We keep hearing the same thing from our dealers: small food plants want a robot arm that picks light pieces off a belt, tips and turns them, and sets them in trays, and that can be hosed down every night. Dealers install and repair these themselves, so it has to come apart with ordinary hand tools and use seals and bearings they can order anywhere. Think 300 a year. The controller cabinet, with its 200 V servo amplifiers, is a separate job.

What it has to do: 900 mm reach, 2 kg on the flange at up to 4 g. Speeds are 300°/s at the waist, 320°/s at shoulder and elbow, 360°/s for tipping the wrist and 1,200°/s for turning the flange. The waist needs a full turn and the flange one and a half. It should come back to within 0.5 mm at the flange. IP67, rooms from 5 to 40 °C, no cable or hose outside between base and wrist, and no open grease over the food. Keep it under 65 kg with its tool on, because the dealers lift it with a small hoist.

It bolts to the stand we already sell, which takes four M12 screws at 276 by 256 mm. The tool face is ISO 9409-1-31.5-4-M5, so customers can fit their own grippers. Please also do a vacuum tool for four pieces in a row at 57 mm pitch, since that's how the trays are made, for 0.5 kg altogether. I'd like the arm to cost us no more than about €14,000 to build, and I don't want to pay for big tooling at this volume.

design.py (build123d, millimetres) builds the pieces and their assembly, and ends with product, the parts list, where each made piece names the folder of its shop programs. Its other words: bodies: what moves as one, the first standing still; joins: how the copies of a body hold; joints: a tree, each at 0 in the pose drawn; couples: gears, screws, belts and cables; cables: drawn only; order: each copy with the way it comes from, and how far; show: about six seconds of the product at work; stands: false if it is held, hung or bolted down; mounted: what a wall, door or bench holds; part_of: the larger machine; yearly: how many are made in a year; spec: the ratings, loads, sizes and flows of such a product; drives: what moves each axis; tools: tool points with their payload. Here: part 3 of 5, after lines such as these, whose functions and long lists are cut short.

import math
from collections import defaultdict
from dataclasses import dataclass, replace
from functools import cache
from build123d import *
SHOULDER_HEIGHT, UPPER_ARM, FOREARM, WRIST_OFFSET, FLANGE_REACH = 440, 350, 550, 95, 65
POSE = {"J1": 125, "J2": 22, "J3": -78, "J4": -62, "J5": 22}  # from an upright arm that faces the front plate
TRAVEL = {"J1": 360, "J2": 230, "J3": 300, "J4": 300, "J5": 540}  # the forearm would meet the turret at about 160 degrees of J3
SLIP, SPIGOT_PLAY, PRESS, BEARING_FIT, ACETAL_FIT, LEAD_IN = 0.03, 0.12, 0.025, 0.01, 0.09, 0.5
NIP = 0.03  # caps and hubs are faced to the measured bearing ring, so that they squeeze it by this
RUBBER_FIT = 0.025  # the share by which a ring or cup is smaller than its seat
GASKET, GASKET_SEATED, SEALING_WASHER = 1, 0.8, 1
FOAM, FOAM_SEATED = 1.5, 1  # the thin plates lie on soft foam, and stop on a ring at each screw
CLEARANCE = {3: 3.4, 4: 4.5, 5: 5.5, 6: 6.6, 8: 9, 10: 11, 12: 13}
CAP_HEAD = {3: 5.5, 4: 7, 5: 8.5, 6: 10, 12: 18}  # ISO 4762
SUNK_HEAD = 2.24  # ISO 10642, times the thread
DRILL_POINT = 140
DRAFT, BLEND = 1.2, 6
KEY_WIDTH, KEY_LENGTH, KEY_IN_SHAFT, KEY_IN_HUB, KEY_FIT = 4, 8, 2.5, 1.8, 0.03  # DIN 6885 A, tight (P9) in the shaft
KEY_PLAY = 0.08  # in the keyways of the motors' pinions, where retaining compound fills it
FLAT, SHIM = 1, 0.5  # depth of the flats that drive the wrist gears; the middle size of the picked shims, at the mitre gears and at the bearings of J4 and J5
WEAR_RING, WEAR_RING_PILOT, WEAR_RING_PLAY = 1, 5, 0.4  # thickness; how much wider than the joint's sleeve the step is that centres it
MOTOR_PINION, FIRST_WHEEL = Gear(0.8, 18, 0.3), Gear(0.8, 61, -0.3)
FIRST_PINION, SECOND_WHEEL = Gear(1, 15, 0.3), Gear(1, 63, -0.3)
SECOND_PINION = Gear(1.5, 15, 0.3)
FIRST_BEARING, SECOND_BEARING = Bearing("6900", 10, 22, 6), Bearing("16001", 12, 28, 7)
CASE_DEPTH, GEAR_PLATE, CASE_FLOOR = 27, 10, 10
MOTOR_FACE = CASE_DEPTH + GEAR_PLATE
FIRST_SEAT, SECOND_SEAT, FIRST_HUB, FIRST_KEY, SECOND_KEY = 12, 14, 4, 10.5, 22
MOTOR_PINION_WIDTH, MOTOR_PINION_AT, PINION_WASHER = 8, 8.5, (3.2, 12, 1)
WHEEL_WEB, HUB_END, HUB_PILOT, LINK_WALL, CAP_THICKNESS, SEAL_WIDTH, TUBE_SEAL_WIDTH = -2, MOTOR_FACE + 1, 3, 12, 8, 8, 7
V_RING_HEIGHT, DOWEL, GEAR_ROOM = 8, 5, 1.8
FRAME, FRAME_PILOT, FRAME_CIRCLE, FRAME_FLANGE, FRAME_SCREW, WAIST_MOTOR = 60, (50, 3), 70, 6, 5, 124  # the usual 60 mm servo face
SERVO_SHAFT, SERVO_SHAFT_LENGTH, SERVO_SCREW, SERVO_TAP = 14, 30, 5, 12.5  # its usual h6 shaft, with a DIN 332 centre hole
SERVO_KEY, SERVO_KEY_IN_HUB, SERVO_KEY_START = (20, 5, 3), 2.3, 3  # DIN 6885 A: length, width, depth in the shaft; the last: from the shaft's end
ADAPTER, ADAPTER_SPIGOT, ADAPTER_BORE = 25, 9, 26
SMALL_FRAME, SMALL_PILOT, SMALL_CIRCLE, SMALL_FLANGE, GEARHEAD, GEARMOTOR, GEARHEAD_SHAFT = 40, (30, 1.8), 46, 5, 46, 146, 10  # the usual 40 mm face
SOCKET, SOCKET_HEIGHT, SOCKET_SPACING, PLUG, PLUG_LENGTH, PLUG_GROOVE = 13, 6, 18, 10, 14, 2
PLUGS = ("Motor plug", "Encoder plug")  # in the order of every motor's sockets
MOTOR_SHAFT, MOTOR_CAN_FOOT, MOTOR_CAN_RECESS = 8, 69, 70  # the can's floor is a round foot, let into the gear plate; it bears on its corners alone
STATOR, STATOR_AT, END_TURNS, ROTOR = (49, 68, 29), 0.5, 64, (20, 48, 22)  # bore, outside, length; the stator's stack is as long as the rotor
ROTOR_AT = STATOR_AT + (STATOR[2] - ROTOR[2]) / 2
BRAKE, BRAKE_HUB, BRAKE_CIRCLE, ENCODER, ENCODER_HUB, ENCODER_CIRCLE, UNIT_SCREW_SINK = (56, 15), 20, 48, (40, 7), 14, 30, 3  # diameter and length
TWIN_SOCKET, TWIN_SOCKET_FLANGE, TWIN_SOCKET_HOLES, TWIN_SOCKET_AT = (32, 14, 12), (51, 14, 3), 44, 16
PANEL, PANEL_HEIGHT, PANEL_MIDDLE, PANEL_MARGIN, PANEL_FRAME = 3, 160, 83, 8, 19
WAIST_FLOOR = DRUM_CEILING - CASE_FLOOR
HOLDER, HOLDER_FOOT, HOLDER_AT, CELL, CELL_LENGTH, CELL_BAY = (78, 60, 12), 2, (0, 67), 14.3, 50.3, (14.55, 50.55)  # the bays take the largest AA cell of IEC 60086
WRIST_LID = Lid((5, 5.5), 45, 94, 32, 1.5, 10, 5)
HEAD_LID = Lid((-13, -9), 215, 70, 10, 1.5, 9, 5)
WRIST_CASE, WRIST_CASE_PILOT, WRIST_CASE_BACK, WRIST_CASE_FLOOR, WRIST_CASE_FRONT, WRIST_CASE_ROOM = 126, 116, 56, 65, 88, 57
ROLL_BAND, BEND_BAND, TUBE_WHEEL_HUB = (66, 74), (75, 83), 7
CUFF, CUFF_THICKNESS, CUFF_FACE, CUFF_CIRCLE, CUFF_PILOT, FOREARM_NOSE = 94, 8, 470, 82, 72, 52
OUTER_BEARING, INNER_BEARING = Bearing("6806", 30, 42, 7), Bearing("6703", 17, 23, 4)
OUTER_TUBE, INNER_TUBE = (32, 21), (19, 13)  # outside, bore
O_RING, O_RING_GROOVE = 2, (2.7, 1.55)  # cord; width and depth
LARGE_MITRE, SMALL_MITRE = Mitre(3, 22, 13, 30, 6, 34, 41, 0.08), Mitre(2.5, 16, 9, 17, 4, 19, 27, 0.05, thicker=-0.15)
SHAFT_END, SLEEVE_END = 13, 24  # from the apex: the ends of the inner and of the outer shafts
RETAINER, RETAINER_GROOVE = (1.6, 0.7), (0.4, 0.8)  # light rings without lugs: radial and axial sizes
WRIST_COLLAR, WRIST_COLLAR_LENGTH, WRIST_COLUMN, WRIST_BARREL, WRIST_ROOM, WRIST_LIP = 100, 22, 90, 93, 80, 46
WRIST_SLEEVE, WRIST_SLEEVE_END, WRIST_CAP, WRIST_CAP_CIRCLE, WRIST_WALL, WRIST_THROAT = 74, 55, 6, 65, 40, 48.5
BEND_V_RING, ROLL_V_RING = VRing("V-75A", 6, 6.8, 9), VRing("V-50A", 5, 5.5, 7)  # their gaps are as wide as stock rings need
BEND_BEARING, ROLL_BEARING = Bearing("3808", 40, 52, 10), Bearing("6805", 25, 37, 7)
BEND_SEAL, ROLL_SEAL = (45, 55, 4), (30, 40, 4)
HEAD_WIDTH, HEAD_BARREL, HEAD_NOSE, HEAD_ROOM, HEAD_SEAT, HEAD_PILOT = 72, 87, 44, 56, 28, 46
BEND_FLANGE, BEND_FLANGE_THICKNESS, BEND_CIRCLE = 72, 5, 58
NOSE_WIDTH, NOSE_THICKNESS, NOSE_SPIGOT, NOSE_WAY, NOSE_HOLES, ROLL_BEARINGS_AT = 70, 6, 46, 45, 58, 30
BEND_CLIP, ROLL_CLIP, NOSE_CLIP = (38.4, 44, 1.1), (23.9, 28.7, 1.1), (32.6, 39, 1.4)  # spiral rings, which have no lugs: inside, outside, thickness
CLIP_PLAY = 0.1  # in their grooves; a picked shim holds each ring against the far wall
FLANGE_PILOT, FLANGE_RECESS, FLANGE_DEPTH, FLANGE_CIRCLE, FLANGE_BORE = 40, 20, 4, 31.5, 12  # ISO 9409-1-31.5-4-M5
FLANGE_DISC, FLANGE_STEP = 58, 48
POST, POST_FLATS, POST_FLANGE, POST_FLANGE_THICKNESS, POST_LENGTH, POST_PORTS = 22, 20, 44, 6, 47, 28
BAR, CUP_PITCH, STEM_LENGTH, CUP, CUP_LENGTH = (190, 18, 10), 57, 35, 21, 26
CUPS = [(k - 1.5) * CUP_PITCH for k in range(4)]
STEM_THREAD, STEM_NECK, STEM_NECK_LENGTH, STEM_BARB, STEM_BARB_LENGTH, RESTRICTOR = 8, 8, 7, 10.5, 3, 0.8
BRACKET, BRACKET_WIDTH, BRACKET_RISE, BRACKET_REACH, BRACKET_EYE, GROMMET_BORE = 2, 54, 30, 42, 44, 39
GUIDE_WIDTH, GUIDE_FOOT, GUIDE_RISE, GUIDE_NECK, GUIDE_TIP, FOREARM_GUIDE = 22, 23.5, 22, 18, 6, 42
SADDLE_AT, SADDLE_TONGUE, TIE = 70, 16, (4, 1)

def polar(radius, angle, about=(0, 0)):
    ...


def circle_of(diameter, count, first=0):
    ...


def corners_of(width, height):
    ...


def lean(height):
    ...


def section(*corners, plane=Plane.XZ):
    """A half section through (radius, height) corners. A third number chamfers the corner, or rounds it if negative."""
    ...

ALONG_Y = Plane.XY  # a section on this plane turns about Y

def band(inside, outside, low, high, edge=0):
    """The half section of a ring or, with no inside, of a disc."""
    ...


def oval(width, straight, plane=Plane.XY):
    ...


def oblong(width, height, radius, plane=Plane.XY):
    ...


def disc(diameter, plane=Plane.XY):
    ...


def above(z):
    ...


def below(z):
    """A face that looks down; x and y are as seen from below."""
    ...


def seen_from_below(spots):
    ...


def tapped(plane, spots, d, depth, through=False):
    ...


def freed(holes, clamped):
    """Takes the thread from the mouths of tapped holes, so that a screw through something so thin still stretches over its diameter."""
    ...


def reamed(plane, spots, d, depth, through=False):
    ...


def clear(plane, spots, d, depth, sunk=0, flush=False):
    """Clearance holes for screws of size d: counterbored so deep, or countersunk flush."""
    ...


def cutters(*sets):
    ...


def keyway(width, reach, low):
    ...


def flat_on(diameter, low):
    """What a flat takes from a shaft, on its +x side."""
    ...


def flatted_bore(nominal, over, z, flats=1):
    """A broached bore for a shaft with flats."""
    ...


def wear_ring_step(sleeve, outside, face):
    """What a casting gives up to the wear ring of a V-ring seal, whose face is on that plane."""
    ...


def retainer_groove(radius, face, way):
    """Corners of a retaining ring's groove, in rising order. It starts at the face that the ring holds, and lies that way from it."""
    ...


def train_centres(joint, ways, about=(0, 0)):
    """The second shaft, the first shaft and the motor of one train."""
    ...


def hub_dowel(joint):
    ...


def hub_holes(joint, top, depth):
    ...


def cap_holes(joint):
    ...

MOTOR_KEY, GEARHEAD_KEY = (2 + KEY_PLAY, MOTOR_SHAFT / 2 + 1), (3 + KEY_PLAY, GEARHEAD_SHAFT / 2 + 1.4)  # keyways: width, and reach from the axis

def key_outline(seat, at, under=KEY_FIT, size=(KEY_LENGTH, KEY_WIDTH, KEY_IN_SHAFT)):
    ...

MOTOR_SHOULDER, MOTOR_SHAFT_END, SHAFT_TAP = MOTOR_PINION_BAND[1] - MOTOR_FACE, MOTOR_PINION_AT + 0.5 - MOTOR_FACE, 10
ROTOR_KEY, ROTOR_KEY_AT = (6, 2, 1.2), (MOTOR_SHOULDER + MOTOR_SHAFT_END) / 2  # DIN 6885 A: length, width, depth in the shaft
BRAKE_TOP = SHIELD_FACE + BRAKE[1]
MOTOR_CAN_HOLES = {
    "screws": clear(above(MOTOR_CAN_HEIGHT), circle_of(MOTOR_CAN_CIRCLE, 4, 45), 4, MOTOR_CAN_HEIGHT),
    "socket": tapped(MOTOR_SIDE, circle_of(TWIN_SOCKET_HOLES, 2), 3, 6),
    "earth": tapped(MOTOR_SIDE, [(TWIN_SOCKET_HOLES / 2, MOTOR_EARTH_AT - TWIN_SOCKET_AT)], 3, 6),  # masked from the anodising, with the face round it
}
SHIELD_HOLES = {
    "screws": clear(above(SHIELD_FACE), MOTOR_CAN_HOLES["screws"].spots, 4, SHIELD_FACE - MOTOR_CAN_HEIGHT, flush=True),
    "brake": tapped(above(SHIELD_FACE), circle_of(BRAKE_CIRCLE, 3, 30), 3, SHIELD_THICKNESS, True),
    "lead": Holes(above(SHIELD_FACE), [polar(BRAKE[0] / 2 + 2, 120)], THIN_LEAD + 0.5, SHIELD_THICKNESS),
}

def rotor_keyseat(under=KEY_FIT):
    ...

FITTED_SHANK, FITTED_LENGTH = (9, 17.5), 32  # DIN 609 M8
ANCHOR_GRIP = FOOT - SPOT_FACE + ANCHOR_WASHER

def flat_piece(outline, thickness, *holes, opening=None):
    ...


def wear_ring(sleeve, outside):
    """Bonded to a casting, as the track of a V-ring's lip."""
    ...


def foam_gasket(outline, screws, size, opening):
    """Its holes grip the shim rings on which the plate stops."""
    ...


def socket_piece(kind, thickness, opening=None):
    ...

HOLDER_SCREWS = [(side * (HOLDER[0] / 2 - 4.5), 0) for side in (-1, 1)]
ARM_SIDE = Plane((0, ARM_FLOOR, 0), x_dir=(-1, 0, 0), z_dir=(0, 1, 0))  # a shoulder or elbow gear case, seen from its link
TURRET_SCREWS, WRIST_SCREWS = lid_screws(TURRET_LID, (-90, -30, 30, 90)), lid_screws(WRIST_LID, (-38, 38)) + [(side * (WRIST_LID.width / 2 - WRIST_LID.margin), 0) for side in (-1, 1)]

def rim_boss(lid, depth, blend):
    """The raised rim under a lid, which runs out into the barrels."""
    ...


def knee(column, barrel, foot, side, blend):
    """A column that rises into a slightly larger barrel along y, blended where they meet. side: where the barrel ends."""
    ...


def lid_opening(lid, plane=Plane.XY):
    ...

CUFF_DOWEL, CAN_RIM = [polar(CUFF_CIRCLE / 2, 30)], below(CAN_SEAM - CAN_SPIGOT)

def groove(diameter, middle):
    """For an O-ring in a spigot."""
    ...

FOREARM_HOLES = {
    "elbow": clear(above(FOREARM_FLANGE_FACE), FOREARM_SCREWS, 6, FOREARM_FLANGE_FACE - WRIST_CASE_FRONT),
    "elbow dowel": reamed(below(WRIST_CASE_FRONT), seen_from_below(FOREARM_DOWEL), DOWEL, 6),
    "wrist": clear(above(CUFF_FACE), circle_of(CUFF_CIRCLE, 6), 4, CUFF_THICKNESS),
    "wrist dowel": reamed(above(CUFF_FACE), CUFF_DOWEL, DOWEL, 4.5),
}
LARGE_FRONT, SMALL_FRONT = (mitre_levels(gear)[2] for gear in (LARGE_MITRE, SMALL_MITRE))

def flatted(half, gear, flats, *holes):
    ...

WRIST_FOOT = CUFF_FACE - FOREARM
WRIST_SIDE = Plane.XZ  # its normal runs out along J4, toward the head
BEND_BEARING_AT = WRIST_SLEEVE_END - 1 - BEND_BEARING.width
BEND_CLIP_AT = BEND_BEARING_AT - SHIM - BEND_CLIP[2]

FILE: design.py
WRIST_HOLES = {
    "forearm": tapped(below(WRIST_FOOT), FOREARM_HOLES["wrist"].spots, 4, 9.5),
    "dowel": reamed(below(WRIST_FOOT), seen_from_below(CUFF_DOWEL), DOWEL, 7),
    "cap": tapped(WRIST_SIDE.offset(WRIST_SLEEVE_END), circle_of(WRIST_CAP_CIRCLE, 6), 3, 7),
    "plate": tapped(WRIST_LID.seat, WRIST_SCREWS, 4, 8.8),
}
WRIST_MOUTHS = freed(WRIST_HOLES["plate"], WRIST_LID.thickness + WRIST_LID.gasket)


@cache
def wrist_skin():
    column, collar = WRIST_COLUMN / 2, WRIST_FOOT + WRIST_COLLAR_LENGTH
    with BuildPart() as skin:
        add(knee(WRIST_COLUMN, WRIST_BARREL, WRIST_FOOT, -WRIST_LIP, BLEND / 2))
        revolve(section((0, WRIST_FOOT), (WRIST_COLLAR / 2, WRIST_FOOT), (WRIST_COLLAR / 2, collar - 3, -4), (column, collar + 2, -4), (column, collar + 5), (0, collar + 5)))
        extrude(disc(WRIST_SLEEVE, WRIST_SIDE), WRIST_SLEEVE_END)
        split(bisect_by=WRIST_LID.seat, keep=Keep.BOTTOM)
        add(split(rim_boss(WRIST_LID, 7, 14), WRIST_SIDE.offset(WRIST_LIP), Keep.BOTTOM, Mode.PRIVATE))
    return skin.part


@cache
def wrist_room():
    with BuildPart() as room:
        revolve(section((0, WRIST_FOOT + 12), (CUFF_PILOT / 2, WRIST_FOOT + 12), (WRIST_ROOM / 2 - 2, WRIST_FOOT + 22), (WRIST_ROOM / 2 - 2, 0), (0, 0)))
        revolve(section((0, WRIST_ROOM / 2), (WRIST_ROOM / 2, WRIST_ROOM / 2), (WRIST_ROOM / 2, -WRIST_WALL - 4), (0, -WRIST_WALL - 4), plane=ALONG_Y), Axis.Y)
        split(bisect_by=WRIST_SIDE.offset(WRIST_WALL), keep=Keep.BOTTOM)
        split(bisect_by=WRIST_LID.seat.offset(-13), keep=Keep.BOTTOM)
        extrude(lid_opening(WRIST_LID, WRIST_LID.seat), -14)
        extrude(disc(CUFF_PILOT + 2, above(WRIST_FOOT + 22)), 28)  # the way in for the outer tube's mitre gear
    return room.part


def make_wrist_housing():
    seat, pilot = BEND_BEARING.outside / 2, CUFF_PILOT / 2
    with BuildPart() as piece:
        add(wrist_skin())
        add(wrist_room(), mode=Mode.SUBTRACT)
        revolve(section((0, WRIST_FOOT), (pilot + 1, WRIST_FOOT), (pilot, WRIST_FOOT + 1), (pilot, WRIST_FOOT + 12), (0, WRIST_FOOT + 12)), mode=Mode.SUBTRACT)
        revolve(section((0, -WRIST_WALL), (WRIST_THROAT / 2, -WRIST_WALL), (WRIST_THROAT / 2, -BEND_BEARING_AT), (seat, -BEND_BEARING_AT), (seat, LEAD_IN - WRIST_SLEEVE_END),
                        (seat + LEAD_IN, -WRIST_SLEEVE_END), (0, -WRIST_SLEEVE_END), plane=ALONG_Y), Axis.Y, mode=Mode.SUBTRACT)
        add(cutters(*WRIST_HOLES.values()), mode=Mode.SUBTRACT)
        add(cutters(WRIST_MOUTHS), mode=Mode.SUBTRACT)
    return piece.part


def make_wrist_plate():
    return flat_piece(oval(WRIST_LID.width, WRIST_LID.straight), WRIST_LID.thickness, clear(above(WRIST_LID.thickness), WRIST_SCREWS, 4, WRIST_LID.thickness))


def make_wrist_gasket():
    return foam_gasket(oval(WRIST_LID.width, WRIST_LID.straight), WRIST_SCREWS, 4, lid_opening(WRIST_LID))


WRIST_CAP_FACE = WRIST_SLEEVE_END + WRIST_CAP
WRIST_CAP_HOLES = clear(above(WRIST_CAP_FACE), WRIST_HOLES["cap"].spots, 3, WRIST_CAP, flush=True)


def wrist_cap_section():
    spigot, way, seal, inner = (BEND_BEARING.outside - SLIP) / 2, BEND_BEARING.outside / 2 - 2.5, BEND_SEAL[1] / 2, WRIST_SLEEVE_END - 1 - NIP
    return section((way, inner), (spigot, inner, 0.3), (spigot, WRIST_SLEEVE_END), (WRIST_SLEEVE / 2, WRIST_SLEEVE_END), (WRIST_SLEEVE / 2, WRIST_CAP_FACE, 0.3),
                   (seal, WRIST_CAP_FACE, 0.3), (seal, WRIST_CAP_FACE - BEND_SEAL[2]), (way, WRIST_CAP_FACE - BEND_SEAL[2]))


def make_wrist_cap():
    with BuildPart() as piece:
        revolve(wrist_cap_section())
        add(cutters(WRIST_CAP_HOLES), mode=Mode.SUBTRACT)
    return piece.part


BEND_FLANGE_FACE = WRIST_OFFSET - HEAD_SEAT
BEND_FLATS = ((SLEEVE_END, LARGE_MITRE.mounting),)
BEND_SHAFT_HOLES = clear(below(BEND_FLANGE_FACE - BEND_FLANGE_THICKNESS), circle_of(BEND_CIRCLE, 4, 45), 4, BEND_FLANGE_THICKNESS, flush=True)


def clip_groove(radius, floor, at, thickness):
    """Its corners, going up."""
    return [(radius, at), (floor, at), (floor, at + thickness + CLIP_PLAY), (radius, at + thickness + CLIP_PLAY)]


def bend_shaft_section():
    end, gear, face = SMALL_MITRE.mounting, LARGE_MITRE.mounting, BEND_FLANGE_FACE
    seat, journal, land, pilot, inner = (LARGE_MITRE.bore + BEARING_FIT) / 2, BEND_BEARING.bore / 2, BEND_SEAL[0] / 2, (HEAD_PILOT - SLIP) / 2, (INNER_BEARING.outside - BEARING_FIT) / 2
    shoulder, back, far = WRIST_SLEEVE_END - 1, face - BEND_FLANGE_THICKNESS, WRIST_OFFSET - end - INNER_BEARING.width
    return section((inner, SLEEVE_END, 0.3), (seat, SLEEVE_END, LEAD_IN), *retainer_groove(seat, LARGE_FRONT, -1), (seat, gear),
                   (journal, gear, LEAD_IN), *clip_groove(journal, BEND_CLIP[0] / 2, BEND_CLIP_AT, BEND_CLIP[2]),
                   (journal, shoulder), (land - 0.7, shoulder), (land, shoulder + 1.5), (land, back), (BEND_FLANGE / 2, back), (BEND_FLANGE / 2, face), (pilot, face), (pilot, face + 3, LEAD_IN),
                   (inner, face + 3, LEAD_IN), (inner, far), (OUTER_TUBE[1] / 2, far), (OUTER_TUBE[1] / 2, end + INNER_BEARING.width), (inner, end + INNER_BEARING.width))


def make_bend_shaft():
    return flatted(bend_shaft_section(), LARGE_MITRE, BEND_FLATS, BEND_SHAFT_HOLES)


HEAD_LIP = WRIST_OFFSET - WRIST_LIP - BEND_V_RING.fitted
HEAD_SIDE = Plane((0, HEAD_SEAT, 0), x_dir=(1, 0, 0), z_dir=(0, 1, 0))
HEAD_PLATE_FRONT, HEAD_PLATE_CORNER = 40, 12
HEAD_SCREWS = [(side * x, y) for side in (-1, 1) for x, y in ((26, -33), (23, 24))]
HEAD_HOLES = {
    "shaft": tapped(HEAD_SIDE, BEND_SHAFT_HOLES.spots, 4, 8.5),
    "nose": tapped(above(HEAD_NOSE), corners_of(NOSE_HOLES, NOSE_HOLES), 3, 7),
    "plate": tapped(HEAD_LID.seat, HEAD_SCREWS, 3, 6.5),
}
HEAD_MOUTHS = freed(HEAD_HOLES["plate"], HEAD_LID.thickness + HEAD_LID.gasket)


def head_plate_outline(inset=0, plane=Plane.XY):
    """Round at the back, square toward the flange."""
    radius, front = HEAD_LID.width / 2 - inset, inset - HEAD_PLATE_FRONT
    with BuildSketch(plane) as outline:
        with BuildLine():
            ThreePointArc((radius, HEAD_LID.straight / 2), (0, HEAD_LID.straight / 2 + radius), (-radius, HEAD_LID.straight / 2))
            FilletPolyline((-radius, HEAD_LID.straight / 2), (-radius, front), (0, front - lean(radius)), (radius, front), (radius, HEAD_LID.straight / 2), radius=HEAD_PLATE_CORNER)
        make_face()
    return outline.sketch


def head_outline(z=0):
    half = HEAD_WIDTH / 2  # a square whose sides have draft from their middle
    with BuildSketch(above(z)) as outline:
        Polygon(*((side * x, side * y) for side in (1, -1) for x, y in ((half, half - lean(half)), (0, half), (-half, half - lean(half)))), align=None)
        fillet([v for v in outline.vertices() if abs(v.X) > 1], 7)
    return outline.sketch


@cache
def head_skin():
    half = HEAD_WIDTH / 2
    with BuildPart() as skin:
        extrude(head_outline(-2), HEAD_NOSE + 2)
        revolve(section((0, -half + 1), (half - 0.5, -half + 1), (half - 0.5, -4), (HEAD_BARREL / 2, 24, -20), (HEAD_BARREL / 2, HEAD_LIP), (0, HEAD_LIP), plane=ALONG_Y), Axis.Y)
        split(bisect_by=HEAD_LID.seat, keep=Keep.BOTTOM)
        extrude(head_plate_outline(0, HEAD_LID.seat), -9)
    return skin.part


@cache
def head_room():
    with BuildPart() as room:
        revolve(section((0, -HEAD_WIDTH / 2 + 8), (HEAD_ROOM / 2, -HEAD_WIDTH / 2 + 8), (HEAD_ROOM / 2, 12), (HEAD_PILOT / 2, 20), (0, 20), plane=ALONG_Y), Axis.Y)
        split(bisect_by=HEAD_LID.seat.offset(-5), keep=Keep.BOTTOM)
        extrude(head_plate_outline(HEAD_LID.rim + 2, HEAD_LID.seat), -6)
    return room.part


def make_wrist_head():
    recess, pilot, nose = WRIST_SLEEVE / 2 + 1, HEAD_PILOT / 2, NOSE_SPIGOT / 2
    with BuildPart() as piece:
        add(head_skin())
        add(head_room(), mode=Mode.SUBTRACT)
        revolve(section((0, 18), (pilot, 18), (pilot, HEAD_SEAT - LEAD_IN), (pilot + LEAD_IN, HEAD_SEAT), (recess, HEAD_SEAT), (recess, HEAD_LIP), (0, HEAD_LIP), plane=ALONG_Y), Axis.Y, mode=Mode.SUBTRACT)
        revolve(section((0, 12), (NOSE_WAY / 2, 12), (NOSE_WAY / 2, 26), (nose, 26), (nose, HEAD_NOSE - LEAD_IN), (nose + LEAD_IN, HEAD_NOSE), (0, HEAD_NOSE)), mode=Mode.SUBTRACT)
        add(wear_ring_step(WRIST_SLEEVE, HEAD_BARREL, HEAD_SIDE.offset(HEAD_LIP - HEAD_SEAT)), mode=Mode.SUBTRACT)
        add(cutters(*HEAD_HOLES.values()), mode=Mode.SUBTRACT)
        add(cutters(HEAD_MOUTHS), mode=Mode.SUBTRACT)
    return piece.part


def make_head_wear_ring():
    return wear_ring(WRIST_SLEEVE, HEAD_BARREL)


def make_head_plate():
    return flat_piece(head_plate_outline(), HEAD_LID.thickness, clear(above(HEAD_LID.thickness), HEAD_SCREWS, 3, HEAD_LID.thickness))


def make_head_gasket():
    return foam_gasket(head_plate_outline(), HEAD_SCREWS, 3, head_plate_outline(HEAD_LID.rim + 2))


NOSE_FACE, NOSE_RING = HEAD_NOSE + NOSE_THICKNESS, HEAD_NOSE - 5
NOSE_PLATE_HOLES = clear(above(NOSE_FACE), HEAD_HOLES["nose"].spots, 3, NOSE_THICKNESS)
# The flange's bearings stand back to back: one shim parts their outer rings, and the other draws the inner rings together until the play is gone
ROLL_SHOULDER = ROLL_BEARINGS_AT + 2 * ROLL_BEARING.width + SHIM
NOSE_CLIP_AT, ROLL_CLIP_AT = ROLL_BEARINGS_AT - NOSE_CLIP[2], ROLL_BEARINGS_AT - SHIM - ROLL_CLIP[2]


def nose_plate_section():
    seat, spigot, seal, shoulder = ROLL_BEARING.outside / 2, (NOSE_SPIGOT - SLIP) / 2, ROLL_SEAL[1] / 2, ROLL_SHOULDER
    end, corner = ROLL_BEARINGS_AT - 3.5, 0.68 * NOSE_WIDTH
    return section((seat, end, LEAD_IN), (spigot, end, LEAD_IN), (spigot, HEAD_NOSE), (corner, HEAD_NOSE), (corner, NOSE_FACE), (seal, NOSE_FACE, 0.3), (seal, NOSE_FACE - ROLL_SEAL[2]),
                   (seat - 2, NOSE_FACE - ROLL_SEAL[2]), (seat - 2, shoulder), (seat, shoulder), *clip_groove(seat, NOSE_CLIP[1] / 2, NOSE_CLIP_AT, NOSE_CLIP[2])[::-1]) - groove(NOSE_SPIGOT, NOSE_RING)


def nose_outline(z=0):
    return oblong(NOSE_WIDTH, NOSE_WIDTH, 6, above(z))


def make_nose_plate():
    with BuildPart() as piece:
        revolve(nose_plate_section())
        extrude(nose_outline(), NOSE_FACE, mode=Mode.INTERSECT)
        add(cutters(NOSE_PLATE_HOLES), mode=Mode.SUBTRACT)
    return piece.part


FLANGE_FLATS = ((SHAFT_END, SMALL_MITRE.mounting),)
FLANGE_HOLES = [tapped(above(FLANGE_REACH), circle_of(FLANGE_CIRCLE, 4, 45), 5, 8), reamed(above(FLANGE_REACH), [(FLANGE_CIRCLE / 2, 0)], DOWEL, 6)]


def tool_flange_section():
    bore, seat, journal, land, face = FLANGE_BORE / 2, (SMALL_MITRE.bore + BEARING_FIT) / 2, ROLL_BEARING.bore / 2, ROLL_SEAL[0] / 2, FLANGE_REACH
    shoulder, back = ROLL_SHOULDER, NOSE_FACE + ROLL_V_RING.fitted
    return section((bore, SHAFT_END, LEAD_IN), (seat, SHAFT_END, LEAD_IN), *retainer_groove(seat, SMALL_FRONT, -1), (seat, SMALL_MITRE.mounting),
                   (journal, SMALL_MITRE.mounting, LEAD_IN), *clip_groove(journal, ROLL_CLIP[0] / 2, ROLL_CLIP_AT, ROLL_CLIP[2]),
                   (journal, shoulder), (land - 0.7, shoulder), (land, shoulder + 1.5), (land, NOSE_FACE + 0.7),
                   (FLANGE_STEP / 2, NOSE_FACE + 0.7), (FLANGE_STEP / 2, back), (FLANGE_DISC / 2, back), (FLANGE_DISC / 2, face - FLANGE_DEPTH, 1.5), (FLANGE_PILOT / 2, face - FLANGE_DEPTH), (FLANGE_PILOT / 2, face, LEAD_IN),
                   (FLANGE_RECESS / 2, face, LEAD_IN), (FLANGE_RECESS / 2, face - FLANGE_DEPTH), (bore, face - FLANGE_DEPTH))


def make_tool_flange():
    return flatted(tool_flange_section(), SMALL_MITRE, FLANGE_FLATS, *FLANGE_HOLES)


# ================================================================ suction bar
BAR_FACE = POST_LENGTH + BAR[2]
PORT_PLANES = [Plane((0, 0, POST_PORTS), x_dir=(0, 0, 1), z_dir=polar(1, angle)).offset(POST_FLATS / 2) for angle in (0, 90, 180, 270)]
POST_PILOT, POST_FLATS_AT = FLANGE_DEPTH - O_RING_GROOVE[1], POST_PORTS - 6  # the pilot squeezes an O-ring in the flange's recess
POST_INLET = tapped(below(-POST_PILOT), [(0, 0)], 6, 7)
POST_HOLES = {
    "flange": [clear(above(POST_FLANGE_THICKNESS), FLANGE_HOLES[0].spots, 5, POST_FLANGE_THICKNESS), reamed(above(POST_FLANGE_THICKNESS), FLANGE_HOLES[1].spots, DOWEL, POST_FLANGE_THICKNESS, True)],
    "bar": [tapped(above(POST_LENGTH), circle_of(11, 2), 4, 9.5), reamed(above(POST_LENGTH), circle_of(12, 2, 90), 3, 5.5)],
    "ports": [tapped(plane, [(0, 0)], 5, 6.5) for plane in PORT_PLANES],
}


def tool_post_section():
    pilot, way = (FLANGE_RECESS - SLIP) / 2, POST_INLET.drill / 2
    return section((way, -POST_PILOT), (pilot, -POST_PILOT, 0.3), (pilot, 0), (POST_FLANGE / 2, 0), (POST_FLANGE / 2, POST_FLANGE_THICKNESS, LEAD_IN), (POST / 2, POST_FLANGE_THICKNESS),
                   (POST / 2, POST_LENGTH, LEAD_IN), (0, POST_LENGTH), (0, POST_PORTS + 4 + way / math.tan(math.radians(DRILL_POINT / 2))), (way, POST_PORTS + 4))


def post_square():
    return oblong(POST_FLATS, POST_FLATS, 2)


def make_tool_post():  # also the manifold of the four cups
    with BuildPart() as piece:
        revolve(tool_post_section())
        extrude(disc(POST_INLET.d, POST_INLET.plane), -POST_INLET.depth, mode=Mode.SUBTRACT)
        with BuildSketch(above(POST_FLATS_AT)):  # flats on which the fittings seal
            Circle(POST)
            add(post_square(), mode=Mode.SUBTRACT)
        extrude(amount=POST_LENGTH - POST_FLATS_AT, mode=Mode.SUBTRACT)
        for holes in sum(POST_HOLES.values(), []):
            add(holes.cutters(), mode=Mode.SUBTRACT)
    return piece.part


BAR_HOLES = [clear(above(BAR_FACE), POST_HOLES["bar"][0].spots, 4, BAR[2], sunk=4), tapped(above(BAR_FACE), [(x, 0) for x in CUPS], 8, BAR[2], True),
             reamed(above(BAR_FACE), POST_HOLES["bar"][1].spots, 3, BAR[2], True)]


def bar_outline():
    return oblong(*BAR[:2], 3, above(POST_LENGTH))


def make_suction_bar():
    return flat_piece(bar_outline(), BAR[2], *BAR_HOLES)


STEM_PORT = tapped(below(-BAR[2]), [(0, 0)], 5, 6)


def cup_stem_section():
    """The cup's neck is stretched over the barb, and hangs on its square back."""
    way, barb = STEM_PORT.drill / 2, STEM_LENGTH + STEM_NECK_LENGTH
    return section((way, -BAR[2]), (STEM_THREAD / 2, -BAR[2], 0.8), (STEM_THREAD / 2, -2), (3.1, -2), (3.1, 0), (7, 0, LEAD_IN), (7, 16, LEAD_IN), (6, 16), (6, STEM_LENGTH),
                   (STEM_NECK / 2, STEM_LENGTH), (STEM_NECK / 2, barb), (STEM_BARB / 2, barb), (STEM_BARB / 2, barb + 0.6), (STEM_NECK / 2 - 0.4, barb + STEM_BARB_LENGTH), (way, barb + STEM_BARB_LENGTH))


def make_cup_stem():
    with BuildPart() as piece:
        revolve(cup_stem_section())
        extrude(disc(STEM_PORT.d, STEM_PORT.plane), -STEM_PORT.depth, mode=Mode.SUBTRACT)
    return piece.part


# ================================================================ bought parts
def turned_part(*corners):
    with BuildPart() as piece:
        revolve(section(*corners))
    return piece.part


def ring(inside, outside, height, edge=0):
    with BuildPart() as piece:
        revolve(band(inside, outside, 0, height, edge))
    return piece.part


def hexagon(flats, z):
    with BuildSketch(above(z)) as outline:
        RegularPolygon(flats / 2, 6, major_radius=False)
    return outline.sketch


def shank(d, length):
    return [(0, -length), (0.4 * d, -length), (d / 2, 0.1 * d - length)]


def socket_screw(outline, top, key, depth):
    with BuildPart() as piece:
        revolve(outline)
        extrude(hexagon(key, top), -depth, mode=Mode.SUBTRACT)
    return piece.part


def cap_screw(d, length):
    head = CAP_HEAD[d] / 2
    return socket_screw(section(*shank(d, length), (d / 2, 0), (head, 0), (head, d, 0.1 * d), (0, d)), d, round(1.6 * d) / 2, 0.55 * d)


def anchor_screw():  # the rest of its shank, which is in the floor, is not drawn
    return cap_screw(12, ANCHOR_GRIP)


def button_screw(d, length):
    head, top = 0.95 * d, 0.55 * d
    return socket_screw(section(*shank(d, length), (d / 2, 0), (head, 0), (head, 0.08 * d), (0.72 * d, 0.44 * d, -0.5 * d), (0.39 * d, top), (0, top)), top, 0.62 * d, 0.3 * d)


def sunk_screw(d, length):
    head = SUNK_HEAD * d / 2
    return socket_screw(section(*shank(d, length), (d / 2, d / 2 - head), (head, 0), (0, 0)), 0, 0.62 * d, 0.44 * d)


def fitted_bolt():
    with BuildPart() as piece:
        add(hex_screw(8, FITTED_LENGTH))
        revolve(section((0, 0), (FITTED_SHANK[0] / 2, 0), (FITTED_SHANK[0] / 2, -FITTED_SHANK[1], 0.4), (0, -FITTED_SHANK[1])))
    return piece.part


def set_screw(d, length):
    return socket_screw(section(*shank(d, length), (d / 2, 0), (0, 0)), 0, d / 2, d / 2)


def hex_screw(d, length):
    flats, head = {4: (7, 2.8), 5: (8, 3.5), 6: (10, 4), 8: (13, 5.3)}[d]
    with BuildPart() as piece:
        extrude(hexagon(flats, 0), head)
        revolve(section((0, 0), (0.6 * flats, 0), (0.6 * flats, head - 0.06 * flats), (flats / 2 - 0.1, head), (0, head)), mode=Mode.INTERSECT)
        revolve(section(*shank(d, length), (d / 2, 0), (0, 0)))
    return piece.part


def hex_nut(d, flats, height):
    with BuildPart() as piece:
        extrude(hexagon(flats, 0), height)
        extrude(disc(d), height, mode=Mode.SUBTRACT)
    return piece.part


def dowel(length, d=DOWEL):
    return ring(0, d, length, d / 10)

def parallel_key():
    with BuildPart() as piece:
        extrude(key_outline(2 * KEY_IN_SHAFT, 0, 0), KEY_WIDTH)
    return piece.part


def rotor_key():
    with BuildPart() as piece:
        extrude(rotor_keyseat(0), ROTOR_KEY[1])
    return piece.part


def inner_ring(bearing):
    return ring(bearing.bore, bearing.split, bearing.width, 0.3)


def outer_ring(bearing):
    return ring(bearing.split + 0.5, bearing.outside, bearing.width, 0.3)


def roller_inner_ring(joint):
    return ring(joint.bearing.bore, joint.rollers - 0.25, joint.bearing.width, 0.3)


def roller_outer_ring(joint):
    return ring(joint.rollers + 0.25, joint.bearing.outside, joint.bearing.width, 0.3)


def lip_seal(shaft, outside, width):
    """Its lip is drawn pressed a little into the shaft."""
    r, rim = shaft / 2, outside / 2
    return turned_part((r + 0.4, 0), (rim, 0), (rim, width), (rim - 1.2, width), (rim - 1.2, 1.2), (r + 1.8, 1.2), (r + 1.8, 0.85 * width), (r + 0.4, 0.85 * width), (r - 0.2, 0.65 * width))


def v_ring(seal, sleeve):
    """Drawn with its free bore, and with its lip pressed into the face at z = 0."""
    r, rim, root = (1 - RUBBER_FIT) * sleeve / 2, sleeve / 2 + seal.section, seal.fitted - seal.body
    return turned_part((r, root - 0.4), (rim - 1.2, -0.2), (rim, -0.2), (rim, 0.7), (r + 0.5 * (rim - r), root), (rim, root + 0.15 * seal.body), (rim, seal.fitted), (r, seal.fitted))


def o_ring(bore):
    with BuildPart() as piece:
        Torus((bore + O_RING) / 2, O_RING / 2)
    return piece.part


def retainer(shaft):
    floor = shaft - 2 * RETAINER_GROOVE[0]
    with BuildPart() as piece:
        revolve(band(floor, floor + 2 * RETAINER[0], 0, RETAINER[1]), revolution_arc=340)
    return piece.part


def spiral_ring(inside, outside, thickness):
    """Its two turns are drawn as one, with the gap between their ends"""
    with BuildPart() as piece:
        revolve(band(inside, outside, 0, thickness), revolution_arc=340)
    return piece.part


def wave_washer(washer):
    """It stands on z = 0, and its crests are drawn pressed a little into the bearing's ring."""
    rise, angles = (washer.fitted + 0.2 - washer.strip) / 2, [45 * k / washer.waves for k in range(8 * washer.waves)]
    rims = [Edge.make_spline([Vector(*polar(d / 2, a), rise * (1 - math.cos(math.radians(washer.waves * a)))) for a in angles], periodic=True) for d in (washer.inside, washer.outside)]
    with BuildPart() as piece:
        extrude(Face.make_surface_from_curves(*rims), washer.strip, dir=(0, 0, 1))
    return piece.part


def cable_tie(leads, edge):
    """Round leads, each a diameter and a place, and round the neck of a bracket whose face is at y = edge. Without its head"""
    with BuildPart() as piece:
        for out, mode in ((TIE[1], Mode.ADD), (0, Mode.SUBTRACT)):
            with BuildSketch():
                for d, spot in leads:
                    with Locations(spot):
                        Circle(d / 2 + out)
                with Locations((0, edge - BRACKET / 2)):
                    Rectangle(GUIDE_NECK + 2 * out, BRACKET + 2 * out)
                make_hull()
            extrude(amount=TIE[0] / 2, both=True, mode=mode)
    return piece.part


TERMINAL, TERMINAL_OFFSET, TERMINAL_HEIGHT = 0.8, 10, 12


def ring_terminal(d):
    with BuildPart() as piece:
        with BuildSketch():
            Circle(d)
            SlotCenterPoint((TERMINAL_OFFSET / 2, 0), (TERMINAL_OFFSET, 0), 5)
            Circle(d / 2 + 0.15, mode=Mode.SUBTRACT)
        extrude(amount=TERMINAL)
        extrude(disc(4.5, Plane((TERMINAL_OFFSET, 0, 0))), TERMINAL_HEIGHT)
    return piece.part


TERMINAL_BARREL = (3.2, 5)  # of the straight terminal: diameter and length


def straight_terminal(d):
    with BuildPart() as piece:
        with BuildSketch():
            Circle(d)
            Rectangle(TERMINAL_BARREL[0], TERMINAL_HEIGHT, align=(Align.CENTER, Align.MIN))
            Circle(d / 2 + 0.15, mode=Mode.SUBTRACT)
        extrude(amount=TERMINAL)
        extrude(disc(TERMINAL_BARREL[0], Plane((0, TERMINAL_HEIGHT, TERMINAL_BARREL[0] / 2 + 0.2), z_dir=(0, -1, 0))), TERMINAL_BARREL[1])
    return piece.part


def grommet(eye, bore):
    r = eye / 2
    return turned_part((bore / 2, -1.5, 0.8), (r + 1, -1.5), (r + 1, 0), (r, 0), (r, BRACKET), (r + 1, BRACKET), (r + 1, BRACKET + 1.5), (bore / 2, BRACKET + 1.5, 0.8))


def servo_outline(frame, circle, z, screw=0):
    """Its corners may be relieved for the heads of such screws."""
    with BuildSketch(above(z)) as outline:
        RectangleRounded(frame, frame, frame / 12)
        if screw:
            with PolarLocations(circle / 2 + 3, 4, 45):
                Circle(CAP_HEAD[screw] / 2 + 3.7, mode=Mode.SUBTRACT)
    return outline.sketch


TWIN_SOCKETS = [Plane((*spot, TWIN_SOCKET[2])) for spot in circle_of(SOCKET_SPACING, 2)]


def end_sockets(length):
    return [Plane((*spot, length)) for spot in circle_of(SOCKET_SPACING, 2)]


def plug_outline(plug, plane):
    """A flat keys the power plug and a groove the encoder's, so that neither enters the other's socket."""
    with BuildSketch(plane) as outline:
        Circle(PLUG / 2)
        if plug == "Motor plug":
            add(flat_on(PLUG, 0), mode=Mode.SUBTRACT)
        else:
            with Locations((PLUG / 2, 0)):
                Rectangle(2 * PLUG_GROOVE, PLUG_GROOVE, mode=Mode.SUBTRACT)
    return outline.sketch


def socket_on(plug, plane):
    with BuildPart() as socket:
        extrude(disc(SOCKET, plane), SOCKET_HEIGHT)
        extrude(plug_outline(plug, plane.offset(2)), SOCKET_HEIGHT, mode=Mode.SUBTRACT)
    return socket.part


TWIN_SOCKET_SCREWS = clear(above(TWIN_SOCKET_FLANGE[2]), MOTOR_CAN_HOLES["socket"].spots, 3, TWIN_SOCKET_FLANGE[2])
BRAKE_SCREWS = clear(above(BRAKE_TOP), SHIELD_HOLES["brake"].spots, 3, BRAKE[1], sunk=UNIT_SCREW_SINK)
ENCODER_SCREWS = clear(above(BRAKE_TOP + ENCODER[1]), circle_of(ENCODER_CIRCLE, 2), 3, ENCODER[1], sunk=UNIT_SCREW_SINK)
BRAKE_THREADS = tapped(above(BRAKE_TOP), ENCODER_SCREWS.spots, 3, 7.5)


def twin_socket():
    with BuildPart() as piece:
        for width, height, depth in (TWIN_SOCKET_FLANGE, TWIN_SOCKET):
            extrude(oblong(width, height, 2), depth)
        add([socket_on(plug, plane) for plug, plane in zip(PLUGS, TWIN_SOCKETS)])
        add(cutters(TWIN_SOCKET_SCREWS), mode=Mode.SUBTRACT)
    return piece.part


def motor_stator():
    """The stack, with the potted end turns on both sides."""
    with BuildPart() as piece:
        revolve(band(STATOR[0], END_TURNS, STATOR_AT, STATOR_AT + STATOR[2], 0.3))
        revolve(band(STATOR[0], STATOR[1], ROTOR_AT, ROTOR_AT + ROTOR[2], 0.3))
    return piece.part


def tail_unit(size, bore, low, *holes):
    """The fixed part of a brake or an encoder."""
    with BuildPart() as piece:
        revolve(band(bore + 1, size[0], low, low + size[1], LEAD_IN))
        add(cutters(*holes), mode=Mode.SUBTRACT)
    return piece.part


def tail_hub(outside, low, high):
    """Its turning part, without the disc"""
    with BuildPart() as piece:
        revolve(band(0, outside, low, high, 0.3))
        extrude(flatted_bore(MOTOR_SHAFT, BEARING_FIT + SLIP, low), high - low, mode=Mode.SUBTRACT)
    return piece.part


def servo_case(frame, pilot, circle, flange, screw, sections, sockets, shaft):
    """The flange at z = 0 and, behind it, gearhead, stator, brake and encoder, with a seam between them."""
    with BuildPart() as piece:
        extrude(servo_outline(frame, circle, 0), flange)
        extrude(disc(pilot[0] - SLIP), -pilot[1])
        extrude(disc(frame - 8), sections[-1])
        for low, high in zip((flange - 1, *sections), sections):
            extrude(servo_outline(frame, circle, low + 1, screw), high - low - 1)
        add([socket_on(plug, plane) for plug, plane in zip(PLUGS, sockets)])
        extrude(disc(shaft + 0.1, above(-pilot[1])), pilot[1] + 30, mode=Mode.SUBTRACT)
        add(cutters(clear(above(flange), circle_of(circle, 4, 45), screw, flange)), mode=Mode.SUBTRACT)
    return piece.part


def waist_motor():
    return servo_case(FRAME, FRAME_PILOT, FRAME_CIRCLE, FRAME_FLANGE, FRAME_SCREW, (round(0.45 * WAIST_MOTOR), WAIST_MOTOR - 22, WAIST_MOTOR), end_sockets(WAIST_MOTOR), SERVO_SHAFT)


def gearmotor():
    return servo_case(SMALL_FRAME, SMALL_PILOT, SMALL_CIRCLE, SMALL_FLANGE, 4, (GEARHEAD, GEARMOTOR - 50, GEARMOTOR - 22, GEARMOTOR), end_sockets(GEARMOTOR), GEARHEAD_SHAFT + 2)


def keyed_shaft(d, shoulder, end, key):
    with BuildPart() as piece:
        revolve(section((0, end), ((d - BEARING_FIT) / 2, end, 0.3), ((d - BEARING_FIT) / 2, shoulder), (d / 2 + 1, shoulder), (d / 2 + 1, 30), (0, 30)))
        extrude(keyway(key[0] - KEY_PLAY, key[1] - 0.15, end + 0.5), shoulder - end - 1)
        extrude(disc(3, above(end)), SHAFT_TAP, mode=Mode.SUBTRACT)
    return piece.part


GEARHEAD_SHAFT_END = WRIST_CASE_BACK + 0.5 - BEND_BAND[1]


def motor_shaft():
    """With the key that it is sold with."""
    r, end = (SERVO_SHAFT - BEARING_FIT) / 2, -SERVO_SHAFT_LENGTH
    with BuildPart() as piece:
        revolve(section((0, end), (r, end, LEAD_IN), (r, 30), (0, 30)))
        extrude(key_outline(SERVO_SHAFT, end + SERVO_KEY_START + SERVO_KEY[0] / 2, 0, SERVO_KEY), SERVO_KEY[1])
        extrude(disc(SERVO_SCREW, above(end)), SERVO_TAP, mode=Mode.SUBTRACT)
    return piece.part


def gearhead_shaft():
    return keyed_shaft(GEARHEAD_SHAFT, WRIST_CASE_BACK - ROLL_BAND[0], GEARHEAD_SHAFT_END, GEARHEAD_KEY)


def motor_plug(plug):
    with BuildPart() as piece:
        extrude(plug_outline(plug, above(2)), SOCKET_HEIGHT - 2)
        revolve(band(0, SOCKET, SOCKET_HEIGHT, PLUG_LENGTH, 1))
    return piece.part


CONNECTOR_BACK = 35


def panel_connector(kind):
    """Its backshell ends in a clamp for the leads."""
    r = kind.shell / 2
    with BuildPart() as piece:
        add(socket_piece(kind, PANEL))
        revolve(section((0, -CONNECTOR_BACK), (r, -CONNECTOR_BACK, 1), (r, 8 - CONNECTOR_BACK), (r - 2, 8 - CONNECTOR_BACK), (r - 2, -18), (r, -18), (r, 18, 1), (r - 2.5, 18), (r - 2.5, 8), (0, 8)))
        extrude(keyway(3, r - 1, 8), 10, mode=Mode.SUBTRACT)
    return piece.part


def fitting(thread, length, flats, nozzle, reach, bore):
    """A hexagon on a threaded end, with a passage."""
    with BuildPart() as piece:
        extrude(hexagon(flats, 0), 3)
        revolve(section((0, -length), (thread / 2, -length, 0.4), (thread / 2, 0), (nozzle / 2, 0), (nozzle / 2, reach, 0.4), (0, reach)))
        if bore:
            extrude(disc(bore, above(-length)), length + reach, mode=Mode.SUBTRACT)
    return piece.part


ELBOW_RISE, ELBOW_REACH, NIPPLE_REACH, AIR_INLET_BACK, SWIVEL_REACH = 7, 10, 9, 20, 16


def elbow_fitting():
    across = Plane((0, 0, ELBOW_RISE), z_dir=(1, 0, 0))
    with BuildPart() as piece:
        revolve(section((0, -4), (2.5, -4, 0.4), (2.5, 0), (4.5, 0), (4.5, ELBOW_RISE + 4, 1), (0, ELBOW_RISE + 4)))
        extrude(disc(6.5, across), ELBOW_REACH)
        extrude(disc(2.6, above(-4)), ELBOW_RISE + 6, mode=Mode.SUBTRACT)
        extrude(disc(2.4, across), ELBOW_REACH, mode=Mode.SUBTRACT)
    return piece.part


def suction_cup():
    r, top, neck, room = CUP / 2, CUP_LENGTH, (1 - RUBBER_FIT) * STEM_NECK / 2, STEM_BARB / 2 + 0.1
    return turned_part((neck, 0), (7, 0), (7, 9), (r, 13, -1), (r - 2.5, 16), (r, 19, -1), (r - 2.5, 21.5), (r, top), (r - 1.2, top), (r - 4.5, 21.5), (r - 2.5, 19), (r - 4.5, 16), (r - 2.5, 13.3),
                       (room, 10.5), (room, STEM_NECK_LENGTH), (neck, STEM_NECK_LENGTH))


CELLS = [(0, (k - 1.5) * (CELL + 1)) for k in range(4)]


def cell_holder():
    with BuildPart() as piece:
        extrude(oblong(HOLDER[0], 14, 3), HOLDER_FOOT)
        extrude(oblong(CELL_LENGTH + 8, HOLDER[1] + 3, 2), HOLDER[2])
        for _, y in CELLS:
            extrude(disc(CELL_BAY[0], Plane((0, y, 2 + CELL_BAY[0] / 2), z_dir=(1, 0, 0))), CELL_BAY[1] / 2, both=True, mode=Mode.SUBTRACT)
        add(cutters(clear(above(HOLDER_FOOT), HOLDER_SCREWS, 3, HOLDER_FOOT)), mode=Mode.SUBTRACT)
    return piece.part


def cell():
    return turned_part((0, 0), (CELL / 2, 0, 0.4), (CELL / 2, CELL_LENGTH - 1.2, 0.4), (2.5, CELL_LENGTH - 1.2), (2.5, CELL_LENGTH), (0, CELL_LENGTH))


# ================================================================ where the links stand
TURRET = Pos(0, 0, SHOULDER_HEIGHT) * Rot(0, 0, POSE["J1"] - 90)
SHOULDER = TURRET * Rot(0, POSE["J2"], 0)
FORE = SHOULDER * Pos(0, 0, UPPER_ARM) * Rot(0, POSE["J3"], 0)
WRIST = FORE * Pos(0, 0, FOREARM)
HEAD = WRIST * Pos(0, -WRIST_OFFSET, 0) * Rot(0, POSE["J4"], 0)
SPINDLE = HEAD * Rot(0, 0, POSE["J5"])
TOOL = SPINDLE * Pos(0, 0, FLANGE_REACH)
WAIST, ARM, WORLD = Location(below(WAIST_FLOOR)), SHOULDER * Location(ARM_SIDE), Location()
FLIP, UP, DOWN = Rot(180, 0, 0), (0, 0, 1), (0, 0, -1)

places, bodies, joins, hinges, couples, drives, order = defaultdict(list), defaultdict(list, base=[]), [], [], [], [], []


def lift(z):
    return Pos(0, 0, z)


def point(frame, spot=(0, 0, 0)):
    return [round(v, 4) for v in (frame * Pos(*spot)).position]


def heading(frame, way=UP):
    return [round(v, 6) for v in (frame * Pos(*way)).position - frame.position]


def bearing_of(frame, way):
    """The angle about a frame's z at which a way of the world lies."""
    return math.degrees(math.atan2(Vector(way).dot(Vector(heading(frame, (0, 1, 0)))), Vector(way).dot(Vector(heading(frame, (1, 0, 0))))))


def copy_of(piece, place, body):
    places[piece].append(place)
    bodies[body].append(name := f"{piece}-{len(places[piece])}")
    return name


def bring(steps, names, frame, way, travel):
    steps.append({"put": names, "from": heading(frame, way), "travel": travel} if steps else {"put": names})


def fit(steps, piece, place, body, way=UP, travel=60, into=None, how="press"):
    """One copy goes in, from a side of its own frame; it may be joined to one that is there."""
    bring(steps, [name := copy_of(piece, place, body)], place, way, travel)
    if into:
        joins.append([name, into, how])
    return name


def reroute(steps, *moves):
    """The last step comes in by several moves, each a frame and a way in it, listed from its place outward."""
    steps[-1] = {"put": steps[-1]["put"], "path": [heading(frame, way) for frame, way in moves]}


def fit_group(steps, name, built, frame, way, travel):
    steps.append({"group": name, "steps": built})
    bring(steps, [f"@{name}"], frame, way, travel)


def fasten(steps, piece, frame, holes, body, proud=0, travel=60, singly=False):
    """A screw in each hole of a set, with its head on the plane or in the counterbore."""
    seat = proud - (holes.counterbore[1] if holes.counterbore else 0)
    names = [copy_of(piece, frame * place * lift(seat), body) for place in holes.places]
    for step in [[name] for name in names] if singly else [names]:
        bring(steps, step, frame * Location(holes.plane), UP, travel)
    return names


def fasten_sealed(steps, piece, frame, holes, body, travel=60, singly=False):
    """Screws whose holes lead into a sealed room stand on bonded seals."""
    size = next(d for d in CLEARANCE if holes.d in (d, CLEARANCE[d]))
    fasten(steps, f"Sealing washer M{size}", frame, holes, body, 0, travel, singly)
    fasten(steps, piece, frame, holes, body, SEALING_WASHER, travel, singly)


def retain(steps, piece, face, shaft, body, travel):
    """A ring on a shaft, under that face."""
    fit(steps, piece, face * lift(-RETAINER[1]), body, DOWN, travel, into=shaft, how="snap")


def fit_mitre(steps, size, stuff, place, shaft, body, travel, moves=()):
    """A mitre gear goes on its flats up to the shim that sets its play. A second shim fills what that leaves to the ring, which keeps it there."""
    gear, front = (LARGE_MITRE, LARGE_FRONT) if size == "Large" else (SMALL_MITRE, SMALL_FRONT)
    fit(steps, f"{size} mitre shim", place * lift(gear.end), body, DOWN, travel)
    name = fit(steps, f"{size} {stuff} mitre", place, body, DOWN, travel, into=shaft)
    if moves:
        reroute(steps, *moves)
    fit(steps, f"{size} mitre shim", place * lift(front), body, DOWN, travel)
    retain(steps, f"{size} mitre ring", place * lift(front), shaft, body, travel)
    return name


def fit_casting(steps, piece, place, ring, face, body):
    """A casting, with the wear ring of a V-ring seal bonded onto that face."""
    name = fit(steps, piece, place, body)
    fit(steps, ring, place * Location(face) * lift(-WEAR_RING), body, travel=10, into=name, how="glue")
    return name


def fit_pinion(steps, piece, place, way, end, body):
    """A pinion is set on its key with retaining compound, and an end screw draws it against the shoulder. end: its outer face, looking out."""
    name = fit(steps, piece, place, body, way, 20)
    fit(steps, "Pinion washer", end, body, travel=10)
    fit(steps, "Cap screw M3x8", end * lift(PINION_WASHER[2]), body, travel=15)
    return name


def fit_bearing(steps, piece, place, shaft, housing, way, travel=30):
    """shaft, housing: the bodies that carry its two rings."""
    rings = [copy_of(f"{piece} {side} ring", place, body) for side, body in (("inner", shaft), ("outer", housing))]
    bring(steps, rings, place, way, travel)
    return rings


def press(*pairs):
    joins.extend([a, b, "press"] for a, b in pairs)


def hinge(name, on, frame, moves=None):
    hinges.append({"name": name, "type": "hinge", "on": on, "moves": moves or name, "at": point(frame), "axis": heading(frame)})


def axis(name, on, moves, frame):
    hinge(name, on, frame, moves)
    hinges[-1]["range"] = [side * TRAVEL[name] / 2 - POSE[name] for side in (-1, 1)]


def couple(follows, drive, ratio, between):
    couples.append({"follows": follows, "drive": drive, "ratio": ratio, "between": between})


def in_mesh(gear, angle, way, mate):
    """The turn at which a mate, lying that way from a gear, has a gap for its tooth."""
    return way + 180 + 180 / mate.teeth - (angle - way) * gear.teeth / mate.teeth


def mitre_mate(gear, place, frame):
    """The frame, turned about its z so that a mitre on it meshes with the one at that place."""
    lead = -bearing_of(place, heading(frame))
    return frame * Rot(0, 0, bearing_of(frame, heading(place)) + 180 / gear.teeth - lead)


def lay_gasket(steps, gasket, face, body, screws=(), size=0):
    """It is drawn at its free thickness. One of foam has a stop at each of these screws. Gives the place of its cover."""
    free, seated = (FOAM, FOAM_SEATED) if screws else (GASKET, GASKET_SEATED)
    fit(steps, gasket, face * lift((seated - free) / 2), body, travel=30)
    if screws:
        fasten(steps, f"Gasket stop {size}", face, clear(Plane.XY, screws, size, seated), body, travel=30)
    return face * lift(seated)


def close_with(steps, cover, gasket, face, body, *stops):
    fit(steps, cover, place := lay_gasket(steps, gasket, face, body, *stops), body, travel=40)
    return place


# ================================================================ order of assembly
# The waist case, gear plates, motors and their adapters, hubs, bearing caps, the wrist cap and the bend shaft's flange are set with liquid sealant on their faces.
# The spur gears run in food-grade grease. The mitre gears, steel on acetal, run dry, so that there is no grease over the food.
# The pinion shafts slide into their bearings by hand, and are shut in between them; medium-strength retaining compound keeps the rings from creeping.
def mount_hub(steps, joint, case, turning, body, link):
    """Bearing, cap, seal and hub go into a gear case. The cap clamps the outer ring; the hub has its dowel pressed in on the bench."""
    inner, _ = fit_bearing(steps, f"{joint.name} bearing", case * lift(joint.back), link, body, DOWN)
    cap = fit(steps, f"{joint.name} cap", case, body, DOWN, 20)
    fasten(steps, "Cap screw M4x12", case, cap_holes(joint), body)
    fit(steps, f"{joint.name} grease seal", case * lift(joint.sleeve_end - CAP_THICKNESS), body, DOWN, 20, into=cap)
    name = fit(built := [], f"{joint.name} hub", turning, link)
    fit(built, f"Dowel 5x{joint.screw_length}", turning * Pos(*hub_dowel(joint)[0], WHEEL_WEB - joint.screw_length), link, DOWN, 60, into=name)
    fit_group(steps, f"pinned hub of {link} in {body}", built, turning, DOWN, 90)
    press((inner, name))
    return name


def mount_wheel(steps, joint, turning, link, travel):
    """One set of screws clamps wheel, bearing and hub to the link."""
    wheel = fit(steps, f"{joint.name} wheel", turning, link, UP, travel)
    fasten(steps, f"Cap screw M{joint.screw}x{joint.screw_length}", turning, hub_holes(joint, WHEEL_WEB, 0)[0], link, travel=travel)
    return wheel


def seat_bearings(steps, name, joint, case, trains, housing, body, in_plate=False):
    """The pinion shafts' bearings are pressed into the floor of the gear case, or into its plate, on the bench."""
    for side, ways in zip("AB", trains):
        for kind, bearing, spot in zip(("second", "first"), (SECOND_BEARING, FIRST_BEARING), train_centres(joint, ways)):
            z, way = (CASE_DEPTH, DOWN) if in_plate else (-bearing.width, UP)
            _, outer = fit_bearing(steps, f"Bearing {bearing.code}", case * Pos(*spot, z), f"{name} {kind} shaft {side}", body, way, 80)
            press((outer, housing))


def mount_shaft(steps, name, kind, place, seat, key_at, wheel_from, travel):
    """A pinion shaft is built up with its key and wheel, and slid into its lower bearing."""
    built = []
    shaft = fit(built, f"{kind} shaft", place, name)
    fit(built, "Parallel key", place * Pos(seat / 2 - KEY_IN_SHAFT, 0, key_at), name, (1, 0, 0), 15, into=shaft)
    wheel = fit(built, f"{kind} wheel", place, name, wheel_from, 30, into=shaft)
    fit_group(steps, f"{name} set", built, place, UP, travel)
    return shaft, wheel


def mount_trains(steps, name, joint, case, turning, trains, wheel, body, sense, travel):
    """Both trains of an axis. sense: how the output wheel turns against the case when the axis does."""
    waiting = []
    for side, ways in zip("AB", trains):
        second, first, motor = (case * Pos(*spot) for spot in train_centres(joint, ways))
        second_turn = in_mesh(joint.wheel, bearing_of(case, heading(turning, (1, 0, 0))), ways[0], SECOND_PINION)
        first_turn = in_mesh(SECOND_WHEEL, second_turn, ways[1], FIRST_PINION)
        rotor_turn = in_mesh(FIRST_WHEEL, first_turn, ways[2], MOTOR_PINION)
        first_name, second_name, rotor = (f"{name} {part} {side}" for part in ("first shaft", "second shaft", "rotor"))
        first_shaft, first_wheel = mount_shaft(steps, first_name, "First", first * Rot(0, 0, first_turn), FIRST_SEAT, FIRST_KEY, DOWN, travel)
        second_shaft, second_wheel = mount_shaft(steps, second_name, "Second", second * Rot(0, 0, second_turn), SECOND_SEAT, SECOND_KEY, UP, travel)
        for part, frame in ((second_name, second), (first_name, first), (rotor, motor)):
            hinge(part, body, frame)
        couple(second_name, name, -sense * joint.wheel.teeth / SECOND_PINION.teeth, [second_shaft, wheel])
        couple(first_name, second_name, -SECOND_WHEEL.teeth / FIRST_PINION.teeth, [first_shaft, second_wheel])
        waiting.append((rotor, motor, rotor_turn, first_name, first_wheel))
    return waiting


def plug_in(steps, face, sockets, case, body):
    """The power and the encoder plug of a motor; gives the frames at which their leads end."""
    for plug, socket in zip(PLUGS, sockets):
        fit(steps, plug, place := face * Location(socket), body, travel=6, into=case)
        if socket.z_dir.Z < 0.5:
            reroute(steps, (place, (0, 0, 6)), (face, (0, 0, 60)))
    return [face * Location(socket) * lift(PLUG_LENGTH) for socket in sockets]


def bought_motor(steps, face, spun, body, rotor):
    """Gives its fixed and its moving part, its pinion, the copy that has its sockets, and these."""
    unit = [copy_of("Waist motor", face * lift(ADAPTER), body), copy_of("Waist motor shaft", spun * lift(ADAPTER), rotor)]
    bring(steps, unit, face, UP, 0)
    # The pinion is set on the key with retaining compound, and a screw through it draws its socket's floor onto the shaft's end.
    pinion = fit(steps, "Waist pinion", place := spun * lift(-MOTOR_FACE), rotor, DOWN, 30)
    fit(steps, "Cap screw M5x35", place * lift(MOTOR_PINION_AT) * FLIP, rotor, travel=40)
    fit(steps, "Motor adapter", face, body, DOWN, 70)
    return unit, pinion, unit[0], end_sockets(ADAPTER + WAIST_MOTOR)


def fit_unit(steps, piece, face, spun, shaft, body, rotor):
    """A brake or an encoder, with its hub bonded onto the flat of the rotor's tail."""
    unit = [copy_of(piece, face, body), copy_of(f"{piece} hub", spun, rotor)]
    bring(steps, unit, face, UP, 30)
    joins.append([unit[1], shaft, "glue"])


arm_motor_faces = []
